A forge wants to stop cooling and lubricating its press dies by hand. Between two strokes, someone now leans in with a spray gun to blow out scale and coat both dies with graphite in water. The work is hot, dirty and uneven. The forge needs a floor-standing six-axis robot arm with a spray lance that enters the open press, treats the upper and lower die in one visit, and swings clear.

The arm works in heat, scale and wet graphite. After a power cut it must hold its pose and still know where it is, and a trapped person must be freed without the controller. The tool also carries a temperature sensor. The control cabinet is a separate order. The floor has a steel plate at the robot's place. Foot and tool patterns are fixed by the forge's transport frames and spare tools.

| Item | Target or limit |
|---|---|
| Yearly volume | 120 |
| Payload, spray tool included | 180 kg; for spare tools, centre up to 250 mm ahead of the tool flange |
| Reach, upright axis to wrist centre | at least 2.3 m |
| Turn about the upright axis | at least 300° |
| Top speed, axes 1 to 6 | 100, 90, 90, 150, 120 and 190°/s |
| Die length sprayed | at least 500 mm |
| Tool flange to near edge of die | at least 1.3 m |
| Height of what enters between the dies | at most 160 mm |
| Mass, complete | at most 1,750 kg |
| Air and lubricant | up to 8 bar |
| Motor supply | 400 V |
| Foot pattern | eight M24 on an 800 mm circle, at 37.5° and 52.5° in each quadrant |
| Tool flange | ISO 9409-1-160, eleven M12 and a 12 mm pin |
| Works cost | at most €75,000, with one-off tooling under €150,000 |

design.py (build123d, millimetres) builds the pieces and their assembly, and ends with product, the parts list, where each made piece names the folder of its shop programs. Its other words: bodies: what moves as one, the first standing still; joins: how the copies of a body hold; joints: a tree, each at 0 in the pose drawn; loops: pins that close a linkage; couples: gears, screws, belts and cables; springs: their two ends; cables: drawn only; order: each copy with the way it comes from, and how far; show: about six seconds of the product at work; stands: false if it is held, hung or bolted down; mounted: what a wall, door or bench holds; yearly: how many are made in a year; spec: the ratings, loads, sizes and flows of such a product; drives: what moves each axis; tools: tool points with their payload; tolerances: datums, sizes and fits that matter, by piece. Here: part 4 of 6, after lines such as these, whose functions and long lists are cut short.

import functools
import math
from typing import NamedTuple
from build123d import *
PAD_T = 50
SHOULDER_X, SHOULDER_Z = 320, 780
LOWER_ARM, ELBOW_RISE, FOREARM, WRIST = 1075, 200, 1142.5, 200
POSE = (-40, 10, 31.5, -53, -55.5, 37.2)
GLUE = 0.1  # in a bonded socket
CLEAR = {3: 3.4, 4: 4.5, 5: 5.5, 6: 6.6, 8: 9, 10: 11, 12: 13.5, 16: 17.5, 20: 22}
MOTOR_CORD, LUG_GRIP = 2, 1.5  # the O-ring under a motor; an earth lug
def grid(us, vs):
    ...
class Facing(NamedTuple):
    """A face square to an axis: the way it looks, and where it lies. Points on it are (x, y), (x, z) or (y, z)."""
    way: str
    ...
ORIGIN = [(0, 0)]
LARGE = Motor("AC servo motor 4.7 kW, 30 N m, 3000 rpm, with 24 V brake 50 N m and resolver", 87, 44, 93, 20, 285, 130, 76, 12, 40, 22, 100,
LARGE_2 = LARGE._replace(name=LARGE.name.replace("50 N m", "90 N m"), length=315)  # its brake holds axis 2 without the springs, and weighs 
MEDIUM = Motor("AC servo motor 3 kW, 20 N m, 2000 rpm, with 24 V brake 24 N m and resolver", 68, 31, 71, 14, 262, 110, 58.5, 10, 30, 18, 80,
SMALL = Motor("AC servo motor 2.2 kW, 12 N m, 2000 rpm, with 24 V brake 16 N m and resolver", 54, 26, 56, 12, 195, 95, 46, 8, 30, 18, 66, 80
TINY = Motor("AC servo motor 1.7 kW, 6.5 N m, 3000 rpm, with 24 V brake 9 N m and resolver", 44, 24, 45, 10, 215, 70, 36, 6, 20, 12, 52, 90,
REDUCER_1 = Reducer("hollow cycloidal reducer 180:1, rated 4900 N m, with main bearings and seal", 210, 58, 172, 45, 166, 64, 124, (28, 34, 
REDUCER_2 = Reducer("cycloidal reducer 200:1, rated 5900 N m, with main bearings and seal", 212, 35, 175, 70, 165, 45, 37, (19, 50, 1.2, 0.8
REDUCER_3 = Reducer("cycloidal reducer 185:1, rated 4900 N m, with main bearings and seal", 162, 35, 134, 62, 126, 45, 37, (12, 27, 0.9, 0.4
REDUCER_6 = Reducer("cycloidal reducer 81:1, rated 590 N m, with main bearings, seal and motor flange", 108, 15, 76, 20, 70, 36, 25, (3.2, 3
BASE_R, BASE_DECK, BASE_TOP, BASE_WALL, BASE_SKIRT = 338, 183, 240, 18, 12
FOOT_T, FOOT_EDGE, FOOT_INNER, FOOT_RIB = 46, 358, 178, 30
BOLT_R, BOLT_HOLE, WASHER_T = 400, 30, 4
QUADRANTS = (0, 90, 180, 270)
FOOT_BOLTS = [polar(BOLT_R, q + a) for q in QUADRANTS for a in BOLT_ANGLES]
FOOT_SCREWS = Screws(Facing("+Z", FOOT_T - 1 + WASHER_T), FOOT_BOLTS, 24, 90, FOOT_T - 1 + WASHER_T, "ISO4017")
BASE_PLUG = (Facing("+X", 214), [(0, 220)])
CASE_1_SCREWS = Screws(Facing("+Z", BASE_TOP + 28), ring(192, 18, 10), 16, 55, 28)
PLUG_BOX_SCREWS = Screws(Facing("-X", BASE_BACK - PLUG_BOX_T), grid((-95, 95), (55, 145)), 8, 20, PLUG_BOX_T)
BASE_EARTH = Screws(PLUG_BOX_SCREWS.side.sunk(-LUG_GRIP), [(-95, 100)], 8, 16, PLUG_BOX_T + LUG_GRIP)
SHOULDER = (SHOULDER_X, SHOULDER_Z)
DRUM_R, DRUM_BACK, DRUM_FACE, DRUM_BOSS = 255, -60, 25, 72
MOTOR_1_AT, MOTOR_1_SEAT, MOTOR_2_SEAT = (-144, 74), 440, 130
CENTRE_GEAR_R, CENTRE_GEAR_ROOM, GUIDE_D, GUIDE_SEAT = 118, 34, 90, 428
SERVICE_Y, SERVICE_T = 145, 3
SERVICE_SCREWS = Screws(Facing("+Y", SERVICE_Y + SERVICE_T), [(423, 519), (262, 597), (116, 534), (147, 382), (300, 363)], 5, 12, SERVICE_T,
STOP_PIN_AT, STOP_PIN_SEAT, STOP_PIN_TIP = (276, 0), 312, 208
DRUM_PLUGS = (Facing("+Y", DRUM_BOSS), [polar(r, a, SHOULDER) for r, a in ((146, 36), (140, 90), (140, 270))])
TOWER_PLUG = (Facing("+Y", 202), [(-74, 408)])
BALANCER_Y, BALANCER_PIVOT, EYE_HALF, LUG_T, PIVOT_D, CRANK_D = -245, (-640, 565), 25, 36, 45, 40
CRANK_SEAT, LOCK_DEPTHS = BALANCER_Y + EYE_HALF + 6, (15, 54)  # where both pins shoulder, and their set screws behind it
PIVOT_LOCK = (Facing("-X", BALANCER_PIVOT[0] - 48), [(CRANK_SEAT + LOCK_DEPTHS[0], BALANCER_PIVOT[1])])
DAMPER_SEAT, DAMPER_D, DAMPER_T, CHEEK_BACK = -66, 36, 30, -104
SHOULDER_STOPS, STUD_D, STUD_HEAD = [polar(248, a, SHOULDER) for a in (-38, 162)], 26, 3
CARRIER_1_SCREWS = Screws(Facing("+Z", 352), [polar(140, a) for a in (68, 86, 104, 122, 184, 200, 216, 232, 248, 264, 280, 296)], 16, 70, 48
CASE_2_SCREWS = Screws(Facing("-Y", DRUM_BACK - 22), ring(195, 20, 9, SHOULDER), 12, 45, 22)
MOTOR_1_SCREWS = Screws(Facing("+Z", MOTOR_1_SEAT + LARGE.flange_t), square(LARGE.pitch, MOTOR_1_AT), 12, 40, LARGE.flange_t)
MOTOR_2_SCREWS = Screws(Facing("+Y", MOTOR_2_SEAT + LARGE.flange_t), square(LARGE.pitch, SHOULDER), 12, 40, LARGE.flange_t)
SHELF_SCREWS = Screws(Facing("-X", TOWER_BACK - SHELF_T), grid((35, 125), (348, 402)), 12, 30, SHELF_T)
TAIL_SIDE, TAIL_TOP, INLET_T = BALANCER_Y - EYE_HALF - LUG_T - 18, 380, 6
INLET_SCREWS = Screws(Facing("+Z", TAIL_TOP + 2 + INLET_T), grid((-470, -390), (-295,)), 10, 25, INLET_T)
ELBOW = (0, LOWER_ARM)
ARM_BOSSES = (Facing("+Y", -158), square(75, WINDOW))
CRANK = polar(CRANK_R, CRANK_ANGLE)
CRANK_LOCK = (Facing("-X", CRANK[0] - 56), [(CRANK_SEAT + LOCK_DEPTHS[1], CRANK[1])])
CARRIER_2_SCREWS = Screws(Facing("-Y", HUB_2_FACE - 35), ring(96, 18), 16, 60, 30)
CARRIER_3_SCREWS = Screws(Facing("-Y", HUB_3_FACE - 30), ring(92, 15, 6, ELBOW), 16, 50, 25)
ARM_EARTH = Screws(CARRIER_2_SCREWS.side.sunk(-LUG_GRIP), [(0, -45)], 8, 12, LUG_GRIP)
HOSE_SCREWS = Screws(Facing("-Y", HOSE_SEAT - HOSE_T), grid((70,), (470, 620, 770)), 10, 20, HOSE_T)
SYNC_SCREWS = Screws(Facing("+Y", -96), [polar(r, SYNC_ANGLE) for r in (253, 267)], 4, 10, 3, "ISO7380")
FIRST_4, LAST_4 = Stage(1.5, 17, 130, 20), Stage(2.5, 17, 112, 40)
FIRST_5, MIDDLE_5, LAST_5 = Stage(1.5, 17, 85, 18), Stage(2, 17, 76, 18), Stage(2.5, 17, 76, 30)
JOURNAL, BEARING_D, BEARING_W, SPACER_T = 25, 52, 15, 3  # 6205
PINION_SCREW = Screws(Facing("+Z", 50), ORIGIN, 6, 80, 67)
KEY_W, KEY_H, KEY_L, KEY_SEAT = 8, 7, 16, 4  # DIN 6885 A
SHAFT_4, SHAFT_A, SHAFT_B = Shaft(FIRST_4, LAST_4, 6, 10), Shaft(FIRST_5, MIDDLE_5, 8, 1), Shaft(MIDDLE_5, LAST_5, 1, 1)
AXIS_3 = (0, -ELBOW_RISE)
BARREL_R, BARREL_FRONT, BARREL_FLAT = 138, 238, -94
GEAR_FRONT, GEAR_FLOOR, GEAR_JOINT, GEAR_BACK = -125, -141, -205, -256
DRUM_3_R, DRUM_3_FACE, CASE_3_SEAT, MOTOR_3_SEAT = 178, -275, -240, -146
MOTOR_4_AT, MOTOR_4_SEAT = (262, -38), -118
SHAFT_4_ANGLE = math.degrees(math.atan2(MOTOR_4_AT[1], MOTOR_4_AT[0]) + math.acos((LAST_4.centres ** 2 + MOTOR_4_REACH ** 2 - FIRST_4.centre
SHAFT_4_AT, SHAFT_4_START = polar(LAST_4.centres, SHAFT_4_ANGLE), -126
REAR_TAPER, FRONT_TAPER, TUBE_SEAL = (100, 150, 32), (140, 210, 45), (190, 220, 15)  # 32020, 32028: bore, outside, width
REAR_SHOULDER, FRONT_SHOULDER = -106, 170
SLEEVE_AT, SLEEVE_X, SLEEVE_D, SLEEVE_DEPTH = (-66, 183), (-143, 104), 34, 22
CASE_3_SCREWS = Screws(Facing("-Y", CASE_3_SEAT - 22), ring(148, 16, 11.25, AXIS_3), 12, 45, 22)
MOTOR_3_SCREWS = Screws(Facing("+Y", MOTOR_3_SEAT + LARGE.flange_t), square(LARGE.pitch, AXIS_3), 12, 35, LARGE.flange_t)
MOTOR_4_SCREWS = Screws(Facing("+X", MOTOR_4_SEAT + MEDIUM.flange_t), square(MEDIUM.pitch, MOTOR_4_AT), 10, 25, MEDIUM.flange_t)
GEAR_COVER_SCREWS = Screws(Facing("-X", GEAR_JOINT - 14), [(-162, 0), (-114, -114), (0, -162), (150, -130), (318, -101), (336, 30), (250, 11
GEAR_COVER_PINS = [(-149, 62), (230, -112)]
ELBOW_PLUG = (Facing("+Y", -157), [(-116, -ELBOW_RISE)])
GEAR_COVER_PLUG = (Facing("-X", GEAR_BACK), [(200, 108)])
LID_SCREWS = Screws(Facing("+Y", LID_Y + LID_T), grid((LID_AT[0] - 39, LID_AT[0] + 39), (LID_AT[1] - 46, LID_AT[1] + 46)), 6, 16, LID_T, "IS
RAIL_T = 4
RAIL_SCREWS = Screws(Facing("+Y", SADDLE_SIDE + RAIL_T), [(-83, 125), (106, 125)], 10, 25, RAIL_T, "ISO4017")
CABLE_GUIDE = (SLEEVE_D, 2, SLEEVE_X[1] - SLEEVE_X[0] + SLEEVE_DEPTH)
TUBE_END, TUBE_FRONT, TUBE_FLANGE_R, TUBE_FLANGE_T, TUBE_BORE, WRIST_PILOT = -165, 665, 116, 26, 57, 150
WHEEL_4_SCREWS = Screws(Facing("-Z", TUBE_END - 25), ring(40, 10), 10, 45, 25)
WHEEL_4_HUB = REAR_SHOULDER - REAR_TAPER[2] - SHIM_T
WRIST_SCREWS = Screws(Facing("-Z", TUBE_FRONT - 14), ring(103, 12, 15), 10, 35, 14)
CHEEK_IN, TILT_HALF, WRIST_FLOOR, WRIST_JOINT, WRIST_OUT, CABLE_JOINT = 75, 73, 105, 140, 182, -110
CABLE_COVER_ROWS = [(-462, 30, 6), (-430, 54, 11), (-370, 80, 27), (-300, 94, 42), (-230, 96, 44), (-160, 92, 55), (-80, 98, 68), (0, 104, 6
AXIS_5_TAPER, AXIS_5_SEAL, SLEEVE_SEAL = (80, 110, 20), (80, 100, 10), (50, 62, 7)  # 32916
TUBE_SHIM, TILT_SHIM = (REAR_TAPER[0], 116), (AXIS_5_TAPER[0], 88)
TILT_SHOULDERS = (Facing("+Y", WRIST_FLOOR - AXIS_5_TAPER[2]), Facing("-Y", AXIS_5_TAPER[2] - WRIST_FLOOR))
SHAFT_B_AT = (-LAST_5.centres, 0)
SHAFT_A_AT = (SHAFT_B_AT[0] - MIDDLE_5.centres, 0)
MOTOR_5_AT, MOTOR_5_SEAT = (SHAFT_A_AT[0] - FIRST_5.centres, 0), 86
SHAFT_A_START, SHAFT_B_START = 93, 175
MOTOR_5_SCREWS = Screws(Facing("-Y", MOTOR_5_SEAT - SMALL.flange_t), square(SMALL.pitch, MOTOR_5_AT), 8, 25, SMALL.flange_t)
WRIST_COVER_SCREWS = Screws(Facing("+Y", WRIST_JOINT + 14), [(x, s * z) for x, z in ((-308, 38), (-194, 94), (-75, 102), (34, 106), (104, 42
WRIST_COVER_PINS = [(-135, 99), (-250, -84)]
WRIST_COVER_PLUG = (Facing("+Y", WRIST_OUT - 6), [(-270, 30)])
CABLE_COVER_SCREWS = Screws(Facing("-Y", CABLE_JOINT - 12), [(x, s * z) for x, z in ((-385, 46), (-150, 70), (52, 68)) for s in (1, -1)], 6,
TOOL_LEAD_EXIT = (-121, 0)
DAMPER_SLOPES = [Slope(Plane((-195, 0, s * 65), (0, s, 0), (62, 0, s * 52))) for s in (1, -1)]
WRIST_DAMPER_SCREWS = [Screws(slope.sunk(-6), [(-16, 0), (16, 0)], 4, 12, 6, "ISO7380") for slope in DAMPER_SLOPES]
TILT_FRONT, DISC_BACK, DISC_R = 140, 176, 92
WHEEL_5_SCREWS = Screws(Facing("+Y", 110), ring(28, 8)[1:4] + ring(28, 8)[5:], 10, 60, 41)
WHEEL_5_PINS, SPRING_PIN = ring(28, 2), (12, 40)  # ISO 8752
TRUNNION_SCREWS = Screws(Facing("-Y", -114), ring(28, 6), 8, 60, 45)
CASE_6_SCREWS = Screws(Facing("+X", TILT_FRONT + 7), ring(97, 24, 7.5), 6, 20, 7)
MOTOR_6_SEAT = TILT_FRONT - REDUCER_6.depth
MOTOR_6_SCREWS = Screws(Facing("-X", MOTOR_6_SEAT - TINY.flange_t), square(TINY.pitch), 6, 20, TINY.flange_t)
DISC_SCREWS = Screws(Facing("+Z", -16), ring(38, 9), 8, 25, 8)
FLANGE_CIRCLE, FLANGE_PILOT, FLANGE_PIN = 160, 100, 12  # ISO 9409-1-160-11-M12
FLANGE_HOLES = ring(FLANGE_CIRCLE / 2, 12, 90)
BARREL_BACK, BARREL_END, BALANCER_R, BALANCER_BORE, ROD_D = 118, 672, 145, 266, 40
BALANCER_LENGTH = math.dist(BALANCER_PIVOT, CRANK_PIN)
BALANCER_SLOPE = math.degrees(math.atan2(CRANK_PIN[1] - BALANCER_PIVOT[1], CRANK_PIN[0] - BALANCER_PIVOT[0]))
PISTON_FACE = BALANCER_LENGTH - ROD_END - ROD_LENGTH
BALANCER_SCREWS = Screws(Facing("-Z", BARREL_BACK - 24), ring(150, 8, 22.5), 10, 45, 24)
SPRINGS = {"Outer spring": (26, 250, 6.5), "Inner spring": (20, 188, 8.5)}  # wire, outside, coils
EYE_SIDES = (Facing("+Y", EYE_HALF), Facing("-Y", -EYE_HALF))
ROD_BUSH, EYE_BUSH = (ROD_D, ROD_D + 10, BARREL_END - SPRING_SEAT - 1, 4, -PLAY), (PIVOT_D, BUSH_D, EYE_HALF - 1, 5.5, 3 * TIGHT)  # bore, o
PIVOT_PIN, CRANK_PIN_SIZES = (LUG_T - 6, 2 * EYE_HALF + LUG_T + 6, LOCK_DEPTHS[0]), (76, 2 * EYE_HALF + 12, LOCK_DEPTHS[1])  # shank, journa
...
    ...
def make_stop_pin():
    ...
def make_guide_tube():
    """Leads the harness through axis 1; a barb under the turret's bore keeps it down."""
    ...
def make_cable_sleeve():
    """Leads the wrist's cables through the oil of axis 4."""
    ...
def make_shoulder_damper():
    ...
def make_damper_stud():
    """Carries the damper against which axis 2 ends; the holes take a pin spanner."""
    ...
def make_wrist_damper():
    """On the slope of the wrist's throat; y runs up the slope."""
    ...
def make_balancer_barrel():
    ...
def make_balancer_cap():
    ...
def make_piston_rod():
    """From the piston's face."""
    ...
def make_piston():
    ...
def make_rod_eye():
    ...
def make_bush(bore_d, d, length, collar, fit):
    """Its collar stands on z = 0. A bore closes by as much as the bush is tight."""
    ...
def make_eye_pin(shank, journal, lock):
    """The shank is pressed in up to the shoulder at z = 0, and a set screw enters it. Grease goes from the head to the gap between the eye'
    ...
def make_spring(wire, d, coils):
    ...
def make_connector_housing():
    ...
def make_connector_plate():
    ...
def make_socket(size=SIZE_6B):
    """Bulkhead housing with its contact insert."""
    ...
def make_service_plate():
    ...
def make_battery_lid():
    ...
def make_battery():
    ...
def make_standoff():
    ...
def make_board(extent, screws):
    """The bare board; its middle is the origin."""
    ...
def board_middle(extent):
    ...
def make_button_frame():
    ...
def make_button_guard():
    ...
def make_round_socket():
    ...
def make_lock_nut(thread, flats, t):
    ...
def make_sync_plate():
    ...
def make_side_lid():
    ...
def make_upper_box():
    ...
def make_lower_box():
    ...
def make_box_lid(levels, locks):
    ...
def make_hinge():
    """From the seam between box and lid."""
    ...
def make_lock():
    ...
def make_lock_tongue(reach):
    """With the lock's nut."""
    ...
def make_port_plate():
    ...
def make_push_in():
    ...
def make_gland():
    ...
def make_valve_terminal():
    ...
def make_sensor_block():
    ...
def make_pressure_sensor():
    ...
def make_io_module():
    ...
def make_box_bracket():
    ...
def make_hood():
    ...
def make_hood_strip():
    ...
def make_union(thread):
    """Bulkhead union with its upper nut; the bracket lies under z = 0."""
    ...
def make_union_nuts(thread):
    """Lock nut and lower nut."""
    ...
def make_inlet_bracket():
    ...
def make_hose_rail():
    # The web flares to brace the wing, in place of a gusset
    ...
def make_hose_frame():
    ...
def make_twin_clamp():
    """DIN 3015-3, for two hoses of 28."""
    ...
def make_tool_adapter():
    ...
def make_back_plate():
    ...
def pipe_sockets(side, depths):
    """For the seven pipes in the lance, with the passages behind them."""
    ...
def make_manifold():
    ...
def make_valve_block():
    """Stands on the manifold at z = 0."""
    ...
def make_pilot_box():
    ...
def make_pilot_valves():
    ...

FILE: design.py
def make_saddle():
    r, top, edge = LANCE_D / 2, SENSOR_Z[0], SADDLE_HALF - 2
    foot = math.sqrt(r ** 2 - edge ** 2)
    corners = [(edge, foot), (SADDLE_HALF, foot), (SADDLE_HALF, top), (-SADDLE_HALF, top), (-SADDLE_HALF, foot), (-edge, foot)]
    with BuildPart() as saddle:
        blank(Facing("+X", SADDLE_X[1] - 2), Face(Wire([*(Edge.make_line(a, b) for a, b in zip(corners, corners[1:])), Edge.make_three_point_arc(corners[-1], (0, r), corners[0])])), SADDLE_X[1] - SADDLE_X[0] - 4)
        SENSOR_SCREWS.threads()
    return saddle.part


def make_sensor_case():
    low, high, _ = SENSOR_Z
    with BuildPart() as case:
        add(prism(Facing("+Z", low), pierced(oblong(*SADDLE_X, -SADDLE_HALF, SADDLE_HALF, 4), *SENSOR_SCREWS.holes()), high - low))
        remove(prism(Facing("+Z", high), oblong(SADDLE_X[0] + 4, SADDLE_X[1] - 4, -40, 40, 4), 4 + low - high))
    return case.part


def make_sensor_lid():
    _, low, high = SENSOR_Z
    with BuildPart() as lid:
        add(prism(Facing("+Z", low), pierced(oblong(*SADDLE_X, -SADDLE_HALF, SADDLE_HALF, 4), *SENSOR_SCREWS.holes()), high - low))
        remove(prism(Facing("+Z", high), disc(44, (sum(SADDLE_X) / 2, 0)), -3))
    return lid.part


def make_conduit():
    """From the sensor's side, back toward the pilot valves."""
    with BuildPart() as conduit:
        add(Solid.revolve(Plane.XZ * disc(30), 90, Axis((-30, 0, 0), (0, 0, -1))))
        add(Facing("-X", -30).spot((-30, 0)) * spun((0, 0), (18, 0), (18, 22), (15, 22), (15, 50), (0, 50)))
    return conduit.part


def make_root_block():
    x0, x1 = ROOT_X
    front = Facing("+X", x1)
    with BuildPart() as block:
        blank(front, square_pad((0, 0), LANCE_D / 2, 6), x1 - x0)
        spotfaced(front, [BLOW], BLOW_PIPE[0] + GLUE, SOCKET_DEPTH)
        tapped(front, INNER_RODS, 6, 22)
        ANCHOR_BOLTS.threads()
        BLANK_SCREWS.threads()
        pipe_sockets(Facing("-X", x0), [x1 - x0 + 0.5] * 2 + [x1 - x0 - SOCKET_DEPTH + 0.5])
        ROOT_SCREWS.threads()
    return block.part


def make_anchor_plate():
    front = ANCHOR_BOLTS.side
    with BuildPart() as plate:
        blank(front, oblong(-BAR_HALF, BAR_HALF, SPACER_HALF + 1, 67, 4), ANCHOR_T)
        drilled(front, ANCHOR_BOLTS.points[::2], CLEAR[8], ANCHOR_T + 0.5)
        tapped(front, OUTER_RODS[1::2], 6, ANCHOR_T + 2)
    return plate.part


def make_blanking_plate():
    with BuildPart() as plate:
        sheet(Facing("+X", ROOT_X[1]), pierced(oblong(50, 68, -24, 24, 2), *BLANK_SCREWS.holes()), BLANK_SCREWS.grip)
    return plate.part


def bar_piece(half, length, passages=True):
    """Starts behind its gasket."""
    front, through = Facing("+X", length), length - GASKET_GAP + 0.5
    blank(front, oblong(-BAR_HALF, BAR_HALF, -half, half, 2), length - GASKET_GAP)
    drilled(front, INNER_RODS, 7, through)
    if passages:
        drilled(front, AIR, 10, through)
        for side in (front, Facing("-X", GASKET_GAP)):
            drilled(side, LUBE, 6, through / 2 + 1)


def make_bar_spacer():
    with BuildPart() as spacer:
        bar_piece(SPACER_HALF, SPACER_PITCH)
    return spacer.part


def make_end_block():
    with BuildPart() as block:
        bar_piece(SEGMENT_HALF, END_X[0] - SEGMENT_STARTS[-1], passages=False)
    return block.part


def make_segment():
    centre = [(NOZZLE_X, 0)]
    with BuildPart() as segment:
        bar_piece(SEGMENT_HALF, SEGMENT_PITCH)
        for top in (Facing("+Z", SEGMENT_HALF), Facing("-Z", -SEGMENT_HALF)):
            spotfaced(top, centre, 28, RING_SEAT)
            tapped(top.sunk(RING_SEAT), centre, INSERT_D, INSERT_T - 2.5, 1)
            spotfaced(top.sunk(RING_SEAT), centre, INSERT_SEAT, INSERT_T + GASKET_GAP)
            drilled(top.sunk(RING_SEAT + INSERT_T + GASKET_GAP), centre, 3, 8)
            drilled(top.sunk(RING_SEAT), grid((NOZZLE_X,), (-10, 10)), 3, 12)
            tapped(top, [(NOZZLE_X, y) for _, y in NOZZLE_SCREWS.points], NOZZLE_SCREWS.size, NOZZLE_SCREWS.reach)
    return segment.part


def make_gasket():
    with BuildPart() as gasket:
        sheet(Facing("+X", (GASKET_GAP - GASKET_T) / 2), pierced(oblong(1 - BAR_HALF, BAR_HALF - 1, 1 - SEGMENT_HALF, SEGMENT_HALF - 1, 2), *(disc(d, p) for d, points in ((7, INNER_RODS), (10, AIR), (6, LUBE)) for p in points)), GASKET_T)
    return gasket.part


def make_diaphragm():
    with BuildPart() as diaphragm:
        sheet(Facing("+Z", (GASKET_GAP - GASKET_T) / 2), pierced(disc(INSERT_SEAT - 0.4), disc(1.2)), GASKET_T)
    return diaphragm.part


def make_nozzle_insert():
    # Its stem carries the lubricant up through the air cap
    r, nose, head, top = INSERT_D / 2, INSERT_SEAT / 2 - 0.2, INSERT_T + 3, INSERT_T + RING_SEAT + 13
    with BuildPart() as insert:
        turned((1.25, 0), (nose, 0), (nose, 3), (r, 3.8), (r, INSERT_T - 3.6), (nose, INSERT_T - 2.4), (nose, INSERT_T), (7, INSERT_T), (7, head), (3.5, head), (2, head + 3), (2, top), (1.25, top))
        note("thread", d=INSERT_D, pitch=1, low=3, high=INSERT_T - 2.4)
        pocket(Facing("+Z", head), [pierced(disc(30), hexagon(12))], 2.4, tool=6)
    return insert.part

def make_nozzle():
    top = Facing("+Z", 13)
    with BuildPart() as nozzle:
        blank(top, outline((-6, -32, 5), (6, -32, 5), (9, -18, 8), (17, -8, 14), (17, 8, 14), (9, 18, 8), (6, 32, 5), (-6, 32, 5), (-9, 18, 8), (-17, 8, 14), (-17, -8, 14), (-9, -18, 8)), 13)
        pocket(top, [pierced(oblong(-32, 32, -44, 44, 6), disc(30))], 13 - EAR_T, tool=10)
        pocket(top, [pierced(disc(48), disc(20))], 3, tool=10)
        drilled(Facing("+Z", EAR_T), NOZZLE_SCREWS.points, CLEAR[4], EAR_T + 0.5)
        drilled(top, ORIGIN, 5.5, 9)
        spotfaced(Facing("-Z", 0), ORIGIN, 23, 6)
    return nozzle.part


def make_end_plate():
    x0, x1 = END_X
    front, through = Facing("+X", x1), x1 - x0 + 0.5
    with BuildPart() as plate:
        blank(front, oblong(-BAR_HALF, BAR_HALF, -69, 69, 3), x1 - x0)
        drilled(front, grid((0,), (-52, 52)), 16, through)
        drilled(front, INNER_RODS, 7, through)
        spotfaced(front, OUTER_RODS, ROD_NUT[0] + 1, ROD_NUT[1])
        drilled(front, OUTER_RODS, CLEAR[6], through)
    return plate.part


def make_threaded_rod():
    with BuildPart() as rod:
        add(sleeve(0, 6, -INNER_ROD_LENGTH, 0))
    return rod.part


def make_tie_rod():
    """Threaded at both ends."""
    with BuildPart() as rod:
        add(sleeve(0, 6, 0, OUTER_ROD_LENGTH))
    return rod.part


def make_pipe_holder():
    """Its socket closes the blow pipe."""
    back = Facing("-X", END_X[1])
    with BuildPart() as holder:
        blank(back, outline((-19, -25, 3), (-19, 25, 3), (-34, 25, 6), (-67, 7, 9), (-67, -7, 9), (-34, -25, 6)), HOLDER_T)
        spotfaced(back, [BLOW], BLOW_PIPE[0] + GLUE, HOLDER_T - 3)
        drilled(back, INNER_RODS[:2], 7, HOLDER_T + 0.5)
    return holder.part


def make_blow_pipe():
    with BuildPart() as pipe:
        add(make_pipe(*BLOW_PIPE, END_X[1] + HOLDER_T - 3 - BLOW_START))
        for jet in JETS:
            drilled(jet, ORIGIN, JET[0], 4)
    return pipe.part


def screw(screws):
    return make_screw(screws.standard, screws.size, screws.length)


def geared(side, at, angle):
    """On that side, with a tooth at that angle."""
    return side.spot(at) * Rot(0, 0, angle * side.plane.z_dir.dot(side.out))


def elbow_at(port, y, way):
    return ON_FLANGE * Location(Plane((port[0], y, port[1]), way, RIGHT))


FRONT, BACK, LEFT, RIGHT, UP, DOWN = (1, 0, 0), (-1, 0, 0), (0, 1, 0), (0, -1, 0), (0, 0, 1), (0, 0, -1)
ON_BASE = Pos(0, 0, PAD_T) * Rot(0, 0, -90)
ON_TURRET = ON_BASE * Rot(0, 0, POSE[0])
ON_LOWER_ARM = ON_TURRET * Pos(SHOULDER_X, 0, SHOULDER_Z) * Rot(0, POSE[1], 0)
ON_UPPER_ARM = ON_LOWER_ARM * Pos(0, 0, LOWER_ARM) * Rot(0, POSE[2], 0) * Pos(0, 0, ELBOW_RISE)
ON_WRIST = ON_UPPER_ARM * Pos(FOREARM, 0, 0) * Rot(POSE[3], 0, 0)
ON_TILT = ON_WRIST * Rot(0, POSE[4], 0)
ON_FLANGE = ON_TILT * Pos(WRIST, 0, 0) * Rot(POSE[5], 0, 0)
ON_TUBE, ON_DISC = ON_WRIST * Facing("+X", -FOREARM).spot(), ON_FLANGE * Facing("+X", 0).spot()
ON_BALANCER = ON_TURRET * Pos(BALANCER_PIVOT[0], BALANCER_Y, BALANCER_PIVOT[1]) * Rot(0, 90 - BALANCER_SLOPE, 0) * Rot(0, 0, 180)
MOTORS = {1: LARGE, 2: LARGE_2, 3: LARGE, 4: MEDIUM, 5: SMALL, 6: TINY}
AT_MOTOR = {1: ON_TURRET * Facing("-Z", MOTOR_1_SEAT).spot(MOTOR_1_AT) * Rot(0, 0, 180), 2: ON_TURRET * Facing("-Y", MOTOR_2_SEAT).spot(SHOULDER), 3: ON_UPPER_ARM * Facing("-Y", MOTOR_3_SEAT).spot(AXIS_3),
            4: ON_UPPER_ARM * Facing("-X", MOTOR_4_SEAT).spot(MOTOR_4_AT), 5: ON_WRIST * Facing("+Y", MOTOR_5_SEAT).spot(MOTOR_5_AT), 6: ON_TILT * Facing("+X", MOTOR_6_SEAT).spot()}
TOOTH_4 = meshing(POSE[3], LAST_4.wheel, LAST_4.pinion, SHAFT_4_ANGLE)
TOOTH_B = meshing(-POSE[4], LAST_5.wheel, LAST_5.pinion, 180)
TOOTH_A = meshing(TOOTH_B, MIDDLE_5.wheel, MIDDLE_5.pinion, 180)
AT_SHAFT_4 = ON_UPPER_ARM * geared(Facing("-X", SHAFT_4_START), SHAFT_4_AT, TOOTH_4)
AT_SHAFT_B = ON_WRIST * geared(Facing("-Y", SHAFT_B_START), SHAFT_B_AT, TOOTH_B)
AT_SHAFT_A = ON_WRIST * geared(Facing("+Y", SHAFT_A_START), SHAFT_A_AT, TOOTH_A)
MOTOR_4_BEARING = math.degrees(math.atan2(MOTOR_4_AT[1] - SHAFT_4_AT[1], MOTOR_4_AT[0] - SHAFT_4_AT[0]))
AT_PINION = {4: ON_UPPER_ARM * geared(Facing("-X", MOTOR_4_SEAT), MOTOR_4_AT, meshing(TOOTH_4, FIRST_4.wheel, FIRST_4.pinion, MOTOR_4_BEARING)),
             5: ON_WRIST * geared(Facing("+Y", MOTOR_5_SEAT), MOTOR_5_AT, meshing(TOOTH_A, FIRST_5.wheel, FIRST_5.pinion, 180))}
AT_WING = ON_UPPER_ARM * WING.sunk(RAIL_T).spot() * Rot(180, 0, 0)
AT_NOZZLES = [ON_FLANGE * Pos(x + NOZZLE_X, 0, 0) * Rot(a, 0, 0) * Pos(0, 0, SEGMENT_HALF) for a in (0, 180) for x in SEGMENT_STARTS[:-1]]
AT_BLOW_PIPE = ON_FLANGE * Facing("+X", BLOW_START).spot(BLOW)

if __name__ == "__main__":
    assembly = Compound(children=[
        *[ON_BASE * Rot(0, 0, q) * make_floor_pad() for q in QUADRANTS],  # Floor pad
        ON_BASE * make_base(),  # Base
        *[ON_BASE * Pos(*p, FOOT_T - 1) * make_ring(25, 44, WASHER_T) for p in FOOT_BOLTS],  # Foot washer
        *[ON_BASE * at * screw(FOOT_SCREWS) for at in FOOT_SCREWS.places],  # Foot bolt
        *[ON_BASE * at * make_oil_plug() for at in BASE_PLUG[0].spots(BASE_PLUG[1])],  # Base plug
        ON_BASE * make_connector_housing(),  # Connector housing
        *[ON_BASE * at * screw(PLUG_BOX_SCREWS) for at in PLUG_BOX_SCREWS.places],  # Connector housing screw
        ON_BASE * make_connector_plate(),  # Connector plate
        *[ON_BASE * at * screw(PLUG_PLATE_SCREWS) for at in PLUG_PLATE_SCREWS.places],  # Connector plate screw
        ON_BASE * Facing("-X", PLUG_BOX_END).spot(BASE_SOCKETS[0]) * make_socket(SIZE_24B),  # Motor socket
        ON_BASE * Facing("-X", PLUG_BOX_END).spot(BASE_SOCKETS[1]) * make_socket(),  # Signal socket
        ON_BASE * BASE_EARTH.places[0] * Pos(0, 0, -LUG_GRIP) * make_ring(8.4, 16, LUG_GRIP),  # Base earth lug
        *[ON_BASE * at * screw(BASE_EARTH) for at in BASE_EARTH.places],  # Base earth screw
        *[ON_BASE * at * screw(BASE_SOCKET_SCREWS) for at in BASE_SOCKET_SCREWS.places],  # Base socket screw

        ON_BASE * Pos(0, 0, BASE_TOP) * make_reducer_case(REDUCER_1, CASE_1_SCREWS),  # Reducer 1 case
        *[ON_BASE * Pos(0, 0, BASE_TOP) * Pos(0, 0, z) * make_main_bearing(REDUCER_1) for z in reducer_races(REDUCER_1)[1]],  # Reducer 1 main bearing
        ON_TURRET * Pos(0, 0, BASE_TOP) * make_reducer_carrier(REDUCER_1, CARRIER_1_SCREWS),  # Reducer 1 carrier
        ON_TURRET * Pos(0, 0, BASE_TOP) * make_centre_gear(),  # Reducer 1 centre gear
        AT_MOTOR[1] * make_input_gear(LARGE, 124, 2 * (math.hypot(*MOTOR_1_AT) - CENTRE_GEAR_R) - 1),  # Reducer 1 input gear
        *[ON_BASE * at * screw(CASE_1_SCREWS) for at in CASE_1_SCREWS.places],  # Case 1 screw
        *[ON_TURRET * at * screw(CARRIER_1_SCREWS) for at in CARRIER_1_SCREWS.places],  # Carrier 1 screw
        AT_MOTOR[1] * make_motor_housing(LARGE),  # Motor 1 housing
        AT_MOTOR[1] * make_motor_stator(LARGE),  # Motor 1 stator
        AT_MOTOR[1] * make_motor_rotor(LARGE),  # Motor 1 rotor
        AT_MOTOR[1] * make_motor_brake(LARGE),  # Motor 1 brake
        AT_MOTOR[1] * make_motor_resolver(LARGE),  # Motor 1 resolver
        AT_MOTOR[1] * make_motor_cover(LARGE),  # Motor 1 cover
        AT_MOTOR[1] * Pos(0, 0, 0.4 * MOTOR_CORD) * make_o_ring(LARGE.spigot, MOTOR_CORD),  # Motor 1 seal
        *[AT_MOTOR[1] * Pos(0, 0, z) * make_motor_bearings(LARGE) for z in (-12, motor_levels(LARGE)[2])],  # Motor 1 bearing
        *[ON_TURRET * at * screw(MOTOR_1_SCREWS) for at in MOTOR_1_SCREWS.places],  # Motor 1 screw

        ON_TURRET * make_turret(),  # Turret
        ON_TURRET * Pos(*STOP_PIN_AT, STOP_PIN_SEAT) * make_stop_pin(),  # Stop pin
        ON_TURRET * Pos(0, 0, GUIDE_SEAT) * make_guide_tube(),  # Guide tube
        *[ON_TURRET * at * make_shoulder_damper() for at in Facing("-Y", DAMPER_SEAT).spots(SHOULDER_STOPS)],  # Shoulder damper
        *[ON_TURRET * at * make_damper_stud() for at in Facing("+Y", DAMPER_SEAT).spots(SHOULDER_STOPS)],  # Damper stud
        *[ON_TURRET * at * make_oil_plug() for at in DRUM_PLUGS[0].spots(DRUM_PLUGS[1])],  # Drum plug
        *[ON_TURRET * at * make_oil_plug() for at in TOWER_PLUG[0].spots(TOWER_PLUG[1])],  # Tower plug
        ON_TURRET * make_service_plate(),  # Service plate
        *[ON_TURRET * at * screw(SERVICE_SCREWS) for at in SERVICE_SCREWS.places],  # Service plate screw
        ON_TURRET * make_battery_lid(),  # Battery lid
        ON_TURRET * make_battery(),  # Battery
        *[ON_TURRET * at * screw(BATTERY_SCREWS) for at in BATTERY_SCREWS.places],  # Battery lid screw
        *[ON_TURRET * at * make_standoff() for at in Facing("-Y", SERVICE_Y).spots(BATTERY_SCREWS.points)],  # Standoff
        ON_TURRET * Facing("-Y", SERVICE_Y - STANDOFF).spot(board_middle(MEASURING_BOARD)) * make_board(MEASURING_BOARD, BOARD_SCREWS),  # Measuring board
        *[ON_TURRET * at * screw(BOARD_SCREWS) for at in BOARD_SCREWS.places],  # Board screw
        ON_TURRET * Facing("+Y", SERVICE_Y - BRAKE_SPACER - BOARD_T).spot(board_middle(BRAKE_BOARD)) * make_board(BRAKE_BOARD, GUARD_SCREWS),  # Brake release board
        *[ON_TURRET * at * make_ring(4.3, 8, BRAKE_SPACER) for at in Facing("-Y", SERVICE_Y).spots(GUARD_SCREWS.points)],  # Board spacer
        ON_TURRET * make_button_frame(),  # Button frame
        ON_TURRET * make_button_guard(),  # Button guard
        *[ON_TURRET * at * screw(GUARD_SCREWS) for at in GUARD_SCREWS.places],  # Guard screw
        *[ON_TURRET * at * make_nut(4) for at in Facing("-Y", SERVICE_Y - BRAKE_SPACER - BOARD_T).spots(GUARD_SCREWS.points)],  # Guard nut
        ON_TURRET * Facing("+Y", SERVICE_FACE).spot(SERVICE_SOCKET) * make_round_socket(),  # Service socket
        ON_TURRET * Facing("-Y", SERVICE_Y).spot(SERVICE_SOCKET) * make_lock_nut(16, 20, 4),  # Service socket nut

        ON_TURRET * Facing("-Y", DRUM_BACK).spot(SHOULDER) * make_reducer_case(REDUCER_2, CASE_2_SCREWS, SHOULDER),  # Reducer 2 case
        *[ON_TURRET * Facing("-Y", DRUM_BACK).spot(SHOULDER) * Pos(0, 0, z) * make_main_bearing(REDUCER_2) for z in reducer_races(REDUCER_2)[1]],  # Reducer 2 main bearing
        ON_LOWER_ARM * Facing("-Y", DRUM_BACK).spot() * make_reducer_carrier(REDUCER_2, CARRIER_2_SCREWS),  # Reducer 2 carrier
        AT_MOTOR[2] * make_input_gear(LARGE, 150, REDUCER_2.bore - 1),  # Reducer 2 input gear
        *[ON_TURRET * at * screw(CASE_2_SCREWS) for at in CASE_2_SCREWS.places],  # Case 2 screw
        *[ON_LOWER_ARM * at * screw(CARRIER_2_SCREWS) for at in CARRIER_2_SCREWS.places],  # Carrier 2 screw
        AT_MOTOR[2] * make_motor_housing(LARGE_2),  # Motor 2 housing
        AT_MOTOR[2] * make_motor_stator(LARGE_2),  # Motor 2 stator
        AT_MOTOR[2] * make_motor_rotor(LARGE_2),  # Motor 2 rotor
        AT_MOTOR[2] * make_motor_brake(LARGE_2),  # Motor 2 brake
        AT_MOTOR[2] * make_motor_resolver(LARGE_2),  # Motor 2 resolver
        AT_MOTOR[2] * make_motor_cover(LARGE_2),  # Motor 2 cover
        AT_MOTOR[2] * Pos(0, 0, 0.4 * MOTOR_CORD) * make_o_ring(LARGE.spigot, MOTOR_CORD),  # Motor 2 seal
        *[AT_MOTOR[2] * Pos(0, 0, z) * make_motor_bearings(LARGE_2) for z in (-12, motor_levels(LARGE_2)[2])],  # Motor 2 bearing
        *[ON_TURRET * at * screw(MOTOR_2_SCREWS) for at in MOTOR_2_SCREWS.places],  # Motor 2 screw

        ON_LOWER_ARM * make_lower_arm(),  # Lower arm
        *[ON_LOWER_ARM * at * make_oil_plug() for at in ARM_BOSSES[0].spots(ARM_BOSSES[1])],  # Boss plug
        ON_LOWER_ARM * ARM_EARTH.places[0] * Pos(0, 0, -LUG_GRIP) * make_ring(8.4, 16, LUG_GRIP),  # Arm earth lug
        *[ON_LOWER_ARM * at * screw(ARM_EARTH) for at in ARM_EARTH.places],  # Arm earth screw
        ON_LOWER_ARM * make_sync_plate(),  # Sync plate
        *[ON_LOWER_ARM * at * screw(SYNC_SCREWS) for at in SYNC_SCREWS.places],  # Sync plate screw
        ON_LOWER_ARM * make_hose_frame(),  # Hose frame
        *[ON_LOWER_ARM * at * screw(HOSE_SCREWS) for at in HOSE_SCREWS.places],  # Hose frame screw
        ON_LOWER_ARM * Facing("+X", FRAME_X).spot(GREEN_CLAMP_SCREWS.points[0]) * make_twin_clamp(),  # Green clamp
        *[ON_LOWER_ARM * at * screw(GREEN_CLAMP_SCREWS) for at in GREEN_CLAMP_SCREWS.places],  # Green clamp screw
        ON_LOWER_ARM * Facing("+X", FRAME_X).spot(BLACK_CLAMP_SCREWS.points[0]) * make_twin_clamp(),  # Black clamp
        *[ON_LOWER_ARM * at * screw(BLACK_CLAMP_SCREWS) for at in BLACK_CLAMP_SCREWS.places],  # Black clamp screw

        ON_BALANCER * make_balancer_barrel(),  # Balancer barrel
        ON_BALANCER * make_balancer_cap(),  # Balancer cap
        *[ON_BALANCER * at * screw(BALANCER_SCREWS) for at in BALANCER_SCREWS.places],  # Balancer screw
        *[ON_BALANCER * at * make_set_screw(12) for at in Facing("-Z", BALANCER_SCREWS.side.at - 3).spots(JACK_HOLES[1])],  # Jack hole plug
        ON_BALANCER * Pos(0, 0, BARREL_END) * make_bush(*ROD_BUSH),  # Rod bush
        *[ON_BALANCER * side.spot() * make_bush(*EYE_BUSH) for side in EYE_SIDES],  # Cap bush
        ON_BALANCER * Pos(0, 0, PISTON_FACE) * make_spring(*SPRINGS["Outer spring"]),  # Outer spring
        ON_BALANCER * Pos(0, 0, PISTON_FACE) * make_spring(*SPRINGS["Inner spring"]),  # Inner spring
        ON_BALANCER * Pos(0, 0, PISTON_FACE) * make_piston(),  # Piston
        ON_BALANCER * Pos(0, 0, PISTON_FACE) * make_piston_rod(),  # Piston rod
        ON_BALANCER * Pos(0, 0, BALANCER_LENGTH) * make_rod_eye(),  # Rod eye
        *[ON_BALANCER * Pos(0, 0, BALANCER_LENGTH) * side.spot() * make_bush(*EYE_BUSH) for side in EYE_SIDES],  # Eye bush
        ON_TURRET * Facing("-Y", CRANK_SEAT).spot(BALANCER_PIVOT) * make_eye_pin(*PIVOT_PIN),  # Pivot pin
        ON_LOWER_ARM * Facing("-Y", CRANK_SEAT).spot(CRANK) * make_eye_pin(*CRANK_PIN_SIZES),  # Crank pin
        ON_TURRET * Facing("-X", BALANCER_PIVOT[0] - LOCK_TIP - 30).spot(PIVOT_LOCK[1][0]) * make_set_screw(10, 30),  # Pivot set screw
        ON_TURRET * Facing("-Y", CRANK_SEAT - PIVOT_PIN[1] - PIN_HEAD).spot(BALANCER_PIVOT) * make_grease_nipple(),  # Pivot nipple
        ON_LOWER_ARM * Facing("-X", CRANK[0] - LOCK_TIP - 30).spot(CRANK_LOCK[1][0]) * make_set_screw(10, 30),  # Crank set screw
        ON_LOWER_ARM * Facing("-Y", CRANK_SEAT - CRANK_PIN_SIZES[1] - PIN_HEAD).spot(CRANK) * make_grease_nipple(),  # Crank nipple

        ON_UPPER_ARM * Facing("-Y", CASE_3_SEAT).spot(AXIS_3) * make_reducer_case(REDUCER_3, CASE_3_SCREWS, AXIS_3),  # Reducer 3 case
        *[ON_UPPER_ARM * Facing("-Y", CASE_3_SEAT).spot(AXIS_3) * Pos(0, 0, z) * make_main_bearing(REDUCER_3) for z in reducer_races(REDUCER_3)[1]],  # Reducer 3 main bearing
        ON_LOWER_ARM * Facing("-Y", CASE_3_SEAT).spot(ELBOW) * make_reducer_carrier(REDUCER_3, CARRIER_3_SCREWS, ELBOW),  # Reducer 3 carrier
        AT_MOTOR[3] * make_input_gear(LARGE, 70, REDUCER_3.bore - 1),  # Reducer 3 input gear
        *[ON_UPPER_ARM * at * screw(CASE_3_SCREWS) for at in CASE_3_SCREWS.places],  # Case 3 screw
        *[ON_LOWER_ARM * at * screw(CARRIER_3_SCREWS) for at in CARRIER_3_SCREWS.places],  # Carrier 3 screw
        AT_MOTOR[3] * make_motor_housing(LARGE),  # Motor 3 housing
        AT_MOTOR[3] * make_motor_stator(LARGE),  # Motor 3 stator
        AT_MOTOR[3] * make_motor_rotor(LARGE),  # Motor 3 rotor
        AT_MOTOR[3] * make_motor_brake(LARGE),  # Motor 3 brake
        AT_MOTOR[3] * make_motor_resolver(LARGE),  # Motor 3 resolver
        AT_MOTOR[3] * make_motor_cover(LARGE),  # Motor 3 cover
        AT_MOTOR[3] * Pos(0, 0, 0.4 * MOTOR_CORD) * make_o_ring(LARGE.spigot, MOTOR_CORD),  # Motor 3 seal
        *[AT_MOTOR[3] * Pos(0, 0, z) * make_motor_bearings(LARGE) for z in (-12, motor_levels(LARGE)[2])],  # Motor 3 bearing
        *[ON_UPPER_ARM * at * screw(MOTOR_3_SCREWS) for at in MOTOR_3_SCREWS.places],  # Motor 3 screw

        ON_UPPER_ARM * make_arm_housing(),  # Arm housing
        *[ON_UPPER_ARM * at * make_oil_plug() for at in ELBOW_PLUG[0].spots(ELBOW_PLUG[1])],  # Elbow plug
        ON_UPPER_ARM * make_gear_cover(),  # Gear cover
        *[ON_UPPER_ARM * at * screw(GEAR_COVER_SCREWS) for at in GEAR_COVER_SCREWS.places],  # Gear cover screw
        *[ON_UPPER_ARM * at * make_dowel(8, 20) for at in Facing("-X", GEAR_JOINT + 11).spots(GEAR_COVER_PINS)],  # Gear cover dowel
        *[ON_UPPER_ARM * at * make_oil_plug() for at in GEAR_COVER_PLUG[0].spots(GEAR_COVER_PLUG[1])],  # Gear cover plug
        ON_UPPER_ARM * Facing("-X", GEAR_BACK + 88).spot() * make_cable_sleeve(),  # Cable sleeve
        ON_UPPER_ARM * make_side_lid(),  # Side lid
        *[ON_UPPER_ARM * at * screw(LID_SCREWS) for at in LID_SCREWS.places],  # Side lid screw
        ON_UPPER_ARM * Facing("+X", SLEEVE_X[0] - SLEEVE_DEPTH).spot(SLEEVE_AT) * make_pipe(*CABLE_GUIDE),  # Cable guide
        ON_UPPER_ARM * Facing("-X", SLEEVE_X[1]).spot(SLEEVE_AT) * make_ring(0, SLEEVE_D - 2 * CABLE_GUIDE[1], 8),  # Cable guide plug
        ON_UPPER_ARM * make_hose_rail(),  # Hose rail
        *[ON_UPPER_ARM * at * screw(RAIL_SCREWS) for at in RAIL_SCREWS.places],  # Hose rail screw
        *[ON_UPPER_ARM * Facing("-Y", RAIL_FAR - k * CLAMP_T).spot(RAIL_CLAMP_SCREWS.points[0]) * Rot(0, 0, 90 - CLAMP_TILT) * make_twin_clamp() for k in (0, 1)],  # Rail clamp
        *[ON_UPPER_ARM * at * screw(RAIL_CLAMP_SCREWS) for at in RAIL_CLAMP_SCREWS.places],  # Rail clamp screw
        *[AT_WING * Pos(u, -v) * make_union(UNION_THREAD) for u, v in YELLOW_UNIONS],  # Yellow union
        *[AT_WING * Pos(u, -v) * Pos(0, 0, -RAIL_T) * make_union_nuts(UNION_THREAD) for u, v in YELLOW_UNIONS],  # Yellow union nuts
        *[AT_WING * Pos(u, -v) * make_union(UNION_THREAD) for u, v in GREY_UNIONS],  # Grey union
        *[AT_WING * Pos(u, -v) * Pos(0, 0, -RAIL_T) * make_union_nuts(UNION_THREAD) for u, v in GREY_UNIONS],  # Grey union nuts

        AT_MOTOR[4] * make_motor_housing(MEDIUM),  # Motor 4 housing
        AT_MOTOR[4] * make_motor_stator(MEDIUM),  # Motor 4 stator
        AT_MOTOR[4] * make_motor_rotor(MEDIUM),  # Motor 4 rotor
        AT_MOTOR[4] * make_motor_brake(MEDIUM),  # Motor 4 brake
        AT_MOTOR[4] * make_motor_resolver(MEDIUM),  # Motor 4 resolver
        AT_MOTOR[4] * make_motor_cover(MEDIUM),  # Motor 4 cover
        AT_MOTOR[4] * Pos(0, 0, 0.4 * MOTOR_CORD) * make_o_ring(MEDIUM.spigot, MOTOR_CORD),  # Motor 4 seal
        *[AT_MOTOR[4] * Pos(0, 0, z) * make_motor_bearings(MEDIUM) for z in (-12, motor_levels(MEDIUM)[2])],  # Motor 4 bearing
        *[ON_UPPER_ARM * at * screw(MOTOR_4_SCREWS) for at in MOTOR_4_SCREWS.places],  # Motor 4 screw
        AT_PINION[4] * make_motor_pinion(),  # Motor 4 pinion
        *[AT_PINION[4] * at * screw(PINION_SCREW) for at in PINION_SCREW.places],  # Pinion 4 screw
        AT_SHAFT_4 * make_pinion_shaft(SHAFT_4),  # Pinion shaft 4
        AT_SHAFT_4 * Pos(0, 0, BEARING_W + SPACER_T) * make_spur_wheel(FIRST_4),  # Spur wheel 4
        AT_SHAFT_4 * Pos(0, 0, BEARING_W) * make_spacer(),  # Spacer 4
        AT_SHAFT_4 * Pos(JOURNAL / 2 - KEY_SEAT, 0, BEARING_W + SPACER_T + FIRST_4.width / 2) * make_key(),  # Key 4
        *[AT_SHAFT_4 * Pos(0, 0, z) * make_ring(JOURNAL, 33.6, BEARING_W) for z in (0, SHAFT_4.length - BEARING_W)],  # Inner ring 4
        *[AT_SHAFT_4 * Pos(0, 0, z) * make_ring(34, BEARING_D, BEARING_W) for z in (0, SHAFT_4.length - BEARING_W)],  # Outer ring 4
        ON_TUBE * make_wheel_4(),  # Wheel 4
        *[ON_TUBE * at * screw(WHEEL_4_SCREWS) for at in WHEEL_4_SCREWS.places],  # Wheel 4 screw
        ON_TUBE * Pos(0, 0, WHEEL_4_HUB) * make_shim(*TUBE_SHIM),  # Tube shim
        ON_TUBE * make_arm_tube(),  # Arm tube
        ON_TUBE * Pos(0, 0, FRONT_SHOULDER) * make_taper_cone(*FRONT_TAPER),  # Front cone
        ON_TUBE * Pos(0, 0, FRONT_SHOULDER) * make_taper_cup(*FRONT_TAPER),  # Front cup
        ON_TUBE * Facing("-Z", REAR_SHOULDER).spot() * make_taper_cone(*REAR_TAPER),  # Rear cone
        ON_TUBE * Facing("-Z", REAR_SHOULDER).spot() * make_taper_cup(*REAR_TAPER),  # Rear cup
        ON_TUBE * Facing("-Z", BARREL_FRONT - 2).spot() * make_shaft_seal(*TUBE_SEAL),  # Tube seal
        ON_TUBE * Facing("-Z", TUBE_END - 12).spot() * make_shaft_seal(*SLEEVE_SEAL),  # Sleeve seal

        ON_WRIST * make_wrist_housing(),  # Wrist housing
        *[ON_TUBE * at * screw(WRIST_SCREWS) for at in WRIST_SCREWS.places],  # Wrist screw
        ON_WRIST * make_wrist_cover(),  # Wrist cover
        *[ON_WRIST * at * screw(WRIST_COVER_SCREWS) for at in WRIST_COVER_SCREWS.places],  # Wrist cover screw

        *[ON_WRIST * at * make_dowel(6, 20) for at in Facing("+Y", WRIST_JOINT - 11).spots(WRIST_COVER_PINS)],  # Wrist cover dowel
        *[ON_WRIST * at * make_oil_plug() for at in WRIST_COVER_PLUG[0].spots(WRIST_COVER_PLUG[1])],  # Wrist cover plug
        ON_WRIST * make_cable_cover(),  # Cable cover
        *[ON_WRIST * at * screw(CABLE_COVER_SCREWS) for at in CABLE_COVER_SCREWS.places],  # Cable cover screw
        ON_WRIST * Facing("+X", CABLE_COVER_ROWS[-1][0] - 16).spot(TOOL_LEAD_EXIT) * make_ring(6, 10, 12),  # Wrist bushing
        *[ON_WRIST * slope.spot() * make_wrist_damper() for slope in DAMPER_SLOPES],  # Wrist damper
        *[ON_WRIST * at * screw(WRIST_DAMPER_SCREWS[0]) for at in WRIST_DAMPER_SCREWS[0].places],  # Upper damper screw
        *[ON_WRIST * at * screw(WRIST_DAMPER_SCREWS[1]) for at in WRIST_DAMPER_SCREWS[1].places],  # Lower damper screw

        AT_MOTOR[5] * make_motor_housing(SMALL),  # Motor 5 housing
        AT_MOTOR[5] * make_motor_stator(SMALL),  # Motor 5 stator
        AT_MOTOR[5] * make_motor_rotor(SMALL),  # Motor 5 rotor
        AT_MOTOR[5] * make_motor_brake(SMALL),  # Motor 5 brake
        AT_MOTOR[5] * make_motor_resolver(SMALL),  # Motor 5 resolver
        AT_MOTOR[5] * make_motor_cover(SMALL),  # Motor 5 cover
        AT_MOTOR[5] * Pos(0, 0, 0.4 * MOTOR_CORD) * make_o_ring(SMALL.spigot, MOTOR_CORD),  # Motor 5 seal
        *[AT_MOTOR[5] * Pos(0, 0, z) * make_motor_bearings(SMALL) for z in (-12, motor_levels(SMALL)[2])],  # Motor 5 bearing
        *[ON_WRIST * at * screw(MOTOR_5_SCREWS) for at in MOTOR_5_SCREWS.places],  # Motor 5 screw
        AT_PINION[5] * make_motor_pinion(),  # Motor 5 pinion
        *[AT_PINION[5] * at * screw(PINION_SCREW) for at in PINION_SCREW.places],  # Pinion 5 screw
        AT_SHAFT_A * make_pinion_shaft(SHAFT_A),  # Pinion shaft A
        AT_SHAFT_A * Pos(0, 0, BEARING_W + SPACER_T) * make_spur_wheel(FIRST_5),  # Spur wheel A
        AT_SHAFT_A * Pos(0, 0, BEARING_W) * make_spacer(),  # Spacer A
        AT_SHAFT_A * Pos(JOURNAL / 2 - KEY_SEAT, 0, BEARING_W + SPACER_T + FIRST_5.width / 2) * make_key(),  # Key A
        *[AT_SHAFT_A * Pos(0, 0, z) * make_ring(JOURNAL, 33.6, BEARING_W) for z in (0, SHAFT_A.length - BEARING_W)],  # Inner ring A
        *[AT_SHAFT_A * Pos(0, 0, z) * make_ring(34, BEARING_D, BEARING_W) for z in (0, SHAFT_A.length - BEARING_W)],  # Outer ring A
        AT_SHAFT_B * make_pinion_shaft(SHAFT_B),  # Pinion shaft B
        AT_SHAFT_B * Pos(0, 0, BEARING_W + SPACER_T) * make_spur_wheel(MIDDLE_5),  # Spur wheel B
        AT_SHAFT_B * Pos(0, 0, BEARING_W) * make_spacer(),  # Spacer B
        AT_SHAFT_B * Pos(JOURNAL / 2 - KEY_SEAT, 0, BEARING_W + SPACER_T + MIDDLE_5.width / 2) * make_key(),  # Key B
        *[AT_SHAFT_B * Pos(0, 0, z) * make_ring(JOURNAL, 33.6, BEARING_W) for z in (0, SHAFT_B.length - BEARING_W)],  # Inner ring B
        *[AT_SHAFT_B * Pos(0, 0, z) * make_ring(34, BEARING_D, BEARING_W) for z in (0, SHAFT_B.length - BEARING_W)],  # Outer ring B
        ON_TILT * Facing("+Y", 0).spot() * make_wheel_5(),  # Wheel 5
        *[ON_TILT * at * screw(WHEEL_5_SCREWS) for at in WHEEL_5_SCREWS.places],  # Wheel 5 screw
        ON_TILT * Facing("-Y", 0).spot() * make_trunnion(),  # Trunnion
        *[ON_TILT * at * screw(TRUNNION_SCREWS) for at in TRUNNION_SCREWS.places],  # Trunnion screw
        *[ON_TILT * at * make_ring(SPRING_PIN[0] - 5, *SPRING_PIN) for at in Facing("+Y", TILT_HALF - 19).spots(WHEEL_5_PINS)],  # Wheel 5 pin
        ON_TILT * Facing("-Y", -WRIST_FLOOR).spot() * make_shim(*TILT_SHIM),  # Tilt shim
        *[ON_WRIST * side.spot() * make_taper_cone(*AXIS_5_TAPER) for side in TILT_SHOULDERS],  # Tilt cone
        *[ON_WRIST * side.spot() * make_taper_cup(*AXIS_5_TAPER) for side in TILT_SHOULDERS],  # Tilt cup
        *[ON_WRIST * side.sunk(AXIS_5_SEAL[2] + 0.5).spot() * make_shaft_seal(*AXIS_5_SEAL) for side in TILT_SHOULDERS],  # Tilt seal
        ON_TILT * make_tilt_body(),  # Tilt body

        ON_TILT * Facing("+X", TILT_FRONT).spot() * make_reducer_case(REDUCER_6, CASE_6_SCREWS),  # Reducer 6 case
        *[ON_TILT * Facing("+X", TILT_FRONT).spot() * Pos(0, 0, z) * make_main_bearing(REDUCER_6) for z in reducer_races(REDUCER_6)[1]],  # Reducer 6 main bearing
        ON_FLANGE * Facing("+X", TILT_FRONT - WRIST).spot() * make_reducer_carrier(REDUCER_6, DISC_SCREWS),  # Reducer 6 carrier
        AT_MOTOR[6] * make_input_gear(TINY, 40, REDUCER_6.bore - 1),  # Reducer 6 input gear
        *[ON_TILT * at * screw(CASE_6_SCREWS) for at in CASE_6_SCREWS.places],  # Case 6 screw
        AT_MOTOR[6] * make_motor_housing(TINY),  # Motor 6 housing
        AT_MOTOR[6] * make_motor_stator(TINY),  # Motor 6 stator
        AT_MOTOR[6] * make_motor_rotor(TINY),  # Motor 6 rotor
        AT_MOTOR[6] * make_motor_brake(TINY),  # Motor 6 brake
        AT_MOTOR[6] * make_motor_resolver(TINY),  # Motor 6 resolver
        AT_MOTOR[6] * make_motor_cover(TINY),  # Motor 6 cover
        *[AT_MOTOR[6] * Pos(0, 0, z) * make_motor_bearings(TINY) for z in (-12, motor_levels(TINY)[2])],  # Motor 6 bearing
        *[ON_TILT * at * screw(MOTOR_6_SCREWS) for at in MOTOR_6_SCREWS.places],  # Motor 6 screw
        ON_DISC * make_turning_disc(),  # Turning disc
        *[ON_DISC * at * screw(DISC_SCREWS) for at in DISC_SCREWS.places],  # Disc screw

        ON_TURRET * make_box_bracket(),  # Box bracket
        *[ON_TURRET * at * screw(SHELF_SCREWS) for at in SHELF_SCREWS.places],  # Box bracket screw
        ON_TURRET * make_hood(),  # Hood
        ON_TURRET * make_hood_strip(),  # Hood strip
        *[ON_TURRET * at * screw(STRIP_SCREWS) for at in STRIP_SCREWS.places],  # Hood strip screw
        *[ON_TURRET * at * screw(HOOD_FRONT_SCREWS) for at in HOOD_FRONT_SCREWS.places],  # Hood front screw
        *[ON_TURRET * at * screw(HOOD_REAR_SCREWS) for at in HOOD_REAR_SCREWS.places],  # Hood rear screw
        ON_TURRET * make_upper_box(),  # Upper box
        *[ON_TURRET * at * screw(UPPER_BOX_SCREWS) for at in UPPER_BOX_SCREWS.places],  # Upper box screw
        ON_TURRET * make_box_lid(UPPER, UPPER_LOCKS),  # Upper lid
        *[ON_TURRET * at * make_lock() for at in Facing("+Y", BOX_FRONT).spots(UPPER_LOCKS)],  # Upper lock
        *[ON_TURRET * at * make_lock_tongue(UPPER_LOCKS[0][1] - UPPER[0] - 5) for at in Facing("+Y", BOX_FRONT).spots(UPPER_LOCKS)],  # Upper lock tongue
        *[ON_TURRET * Pos(x, BOX_SEAM, UPPER[1]) * make_hinge() for x in HINGES],  # Upper hinge
        *[ON_TURRET * at * make_rivet(HINGE_T + BOX_T) for at in Facing("+Z", UPPER[1]).sunk(-HINGE_T).spots(HINGE_RIVETS)],  # Upper hinge rivet
        ON_TURRET * make_lower_box(),  # Lower box
        *[ON_TURRET * at * screw(LOWER_BOX_SCREWS) for at in LOWER_BOX_SCREWS.places],  # Lower box screw
        ON_TURRET * make_box_lid(LOWER, LOWER_LOCKS),  # Lower lid
        *[ON_TURRET * at * make_lock() for at in Facing("+Y", BOX_FRONT).spots(LOWER_LOCKS)],  # Lower lock
        *[ON_TURRET * at * make_lock_tongue(LOWER_LOCKS[0][1] - LOWER[0] - 5) for at in Facing("+Y", BOX_FRONT).spots(LOWER_LOCKS)],  # Lower lock tongue
        *[ON_TURRET * Pos(x, BOX_SEAM, LOWER[0]) * Rot(0, 180, 0) * make_hinge() for x in HINGES],  # Lower hinge
        *[ON_TURRET * at * make_rivet(HINGE_T + BOX_T) for at in Facing("-Z", LOWER[0]).sunk(-HINGE_T).spots(HINGE_RIVETS)],  # Lower hinge rivet
        ON_TURRET * Facing("+X", BOX_X[1]).spot(BOX_SOCKET) * make_socket(),  # Box socket
        *[ON_TURRET * at * screw(BOX_SOCKET_SCREWS) for at in BOX_SOCKET_SCREWS.places],  # Box socket screw
        *[ON_TURRET * at * make_nut(4) for at in Facing("-X", BOX_X[1] - BOX_T).spots(BOX_SOCKET_SCREWS.points)],  # Box socket nut
        ON_TURRET * Facing("+Z", UPPER[0] + BOX_T).spot(BOX_LINK) * make_grommet(30, 2 * BOX_T),  # Link grommet
        ON_TURRET * Facing("+Y", BOX_BACK + BOX_T).spot(CABLE_WAY) * make_grommet(30, BOX_T),  # Back grommet
        ON_TURRET * make_io_module(),  # Fieldbus module
        *[ON_TURRET * at * screw(MODULE_SCREWS) for at in MODULE_SCREWS.places],  # Module screw
        ON_TURRET * make_port_plate(),  # Port plate
        *[ON_TURRET * at * make_push_in() for at in Facing("+X", BOX_X[1]).spots(PUSH_INS)],  # Push-in fitting
        ON_TURRET * Facing("+X", BOX_X[1]).spot(BOX_GLAND) * make_gland(),  # Box gland
        ON_TURRET * make_valve_terminal(),  # Valve terminal
        *[ON_TURRET * at * screw(TERMINAL_SCREWS) for at in TERMINAL_SCREWS.places],  # Valve terminal screw
        ON_TURRET * make_sensor_block(),  # Sensor block
        *[ON_TURRET * at * screw(BLOCK_SCREWS) for at in BLOCK_SCREWS.places],  # Sensor block screw
        *[ON_TURRET * Pos(*p, SENSOR_BLOCK[3]) * make_pressure_sensor() for p in SENSORS],  # Pressure sensor
        *[ON_TURRET * at * make_push_in() for at in SENSOR_PORTS[0].spots(SENSOR_PORTS[1])],  # Sensor fitting
        ON_TURRET * make_inlet_bracket(),  # Inlet bracket
        *[ON_TURRET * at * screw(INLET_SCREWS) for at in INLET_SCREWS.places],  # Inlet bracket screw
        ON_TURRET * Pos(*INLET_UNION, INLET_TOP) * make_union(LARGE_UNION_THREAD),  # Air inlet union
        ON_TURRET * Pos(*INLET_UNION, INLET_TOP) * Pos(0, 0, -INLET_T) * make_union_nuts(LARGE_UNION_THREAD),  # Air inlet union nuts
        *[ON_TURRET * Pos(*p, INLET_TOP) * make_union(UNION_THREAD) for p in INLET_UNIONS],  # Lubricant inlet union
        *[ON_TURRET * Pos(*p, INLET_TOP) * Pos(0, 0, -INLET_T) * make_union_nuts(UNION_THREAD) for p in INLET_UNIONS],  # Lubricant inlet union nuts

        ON_DISC * make_tool_adapter(),  # Tool adapter
        *[ON_DISC * at * screw(ADAPTER_SCREWS) for at in ADAPTER_SCREWS.places],  # Adapter screw
        ON_DISC * Pos(*FLANGE_HOLES[0], -13) * make_dowel(FLANGE_PIN, 24),  # Adapter dowel
        ON_FLANGE * make_back_plate(),  # Back plate
        *[ON_FLANGE * at * screw(BACK_PLATE_SCREWS) for at in BACK_PLATE_SCREWS.places],  # Back plate screw
        ON_FLANGE * make_manifold(),  # Manifold
        *[ON_FLANGE * at * make_set_screw(10, 8) for at in LUBE_PLUGS[0].sunk(0.5).spots(LUBE_PLUGS[1])],  # Side plug
        *[ON_FLANGE * at * make_set_screw(12, 10) for at in REAR_PLUGS[0].sunk(0.5).spots(REAR_PLUGS[1])],  # Rear plug
        *[ON_FLANGE * Rot(a, 0, 0) * Pos(0, 0, MANIFOLD_HALF) * make_valve_block() for a in (0, 180)],  # Valve block
        *[ON_FLANGE * at * screw(VALVE_SCREWS[0]) for at in VALVE_SCREWS[0].places],  # Upper valve screw
        *[ON_FLANGE * at * screw(VALVE_SCREWS[1]) for at in VALVE_SCREWS[1].places],  # Lower valve screw
        ON_FLANGE * make_pilot_valves(),  # Pilot valves
        *[ON_FLANGE * at * screw(PILOT_SCREWS) for at in PILOT_SCREWS.places],  # Pilot valve screw
        ON_FLANGE * make_pilot_box(),  # Pilot box
        *[ON_FLANGE * at * screw(PILOT_BOX_SCREWS) for at in PILOT_BOX_SCREWS.places],  # Pilot box screw
        ON_FLANGE * Facing("+X", PILOT_BOX[0]).spot(PILOT_INLET) * make_ring(6, 10, 12),  # Inlet bushing
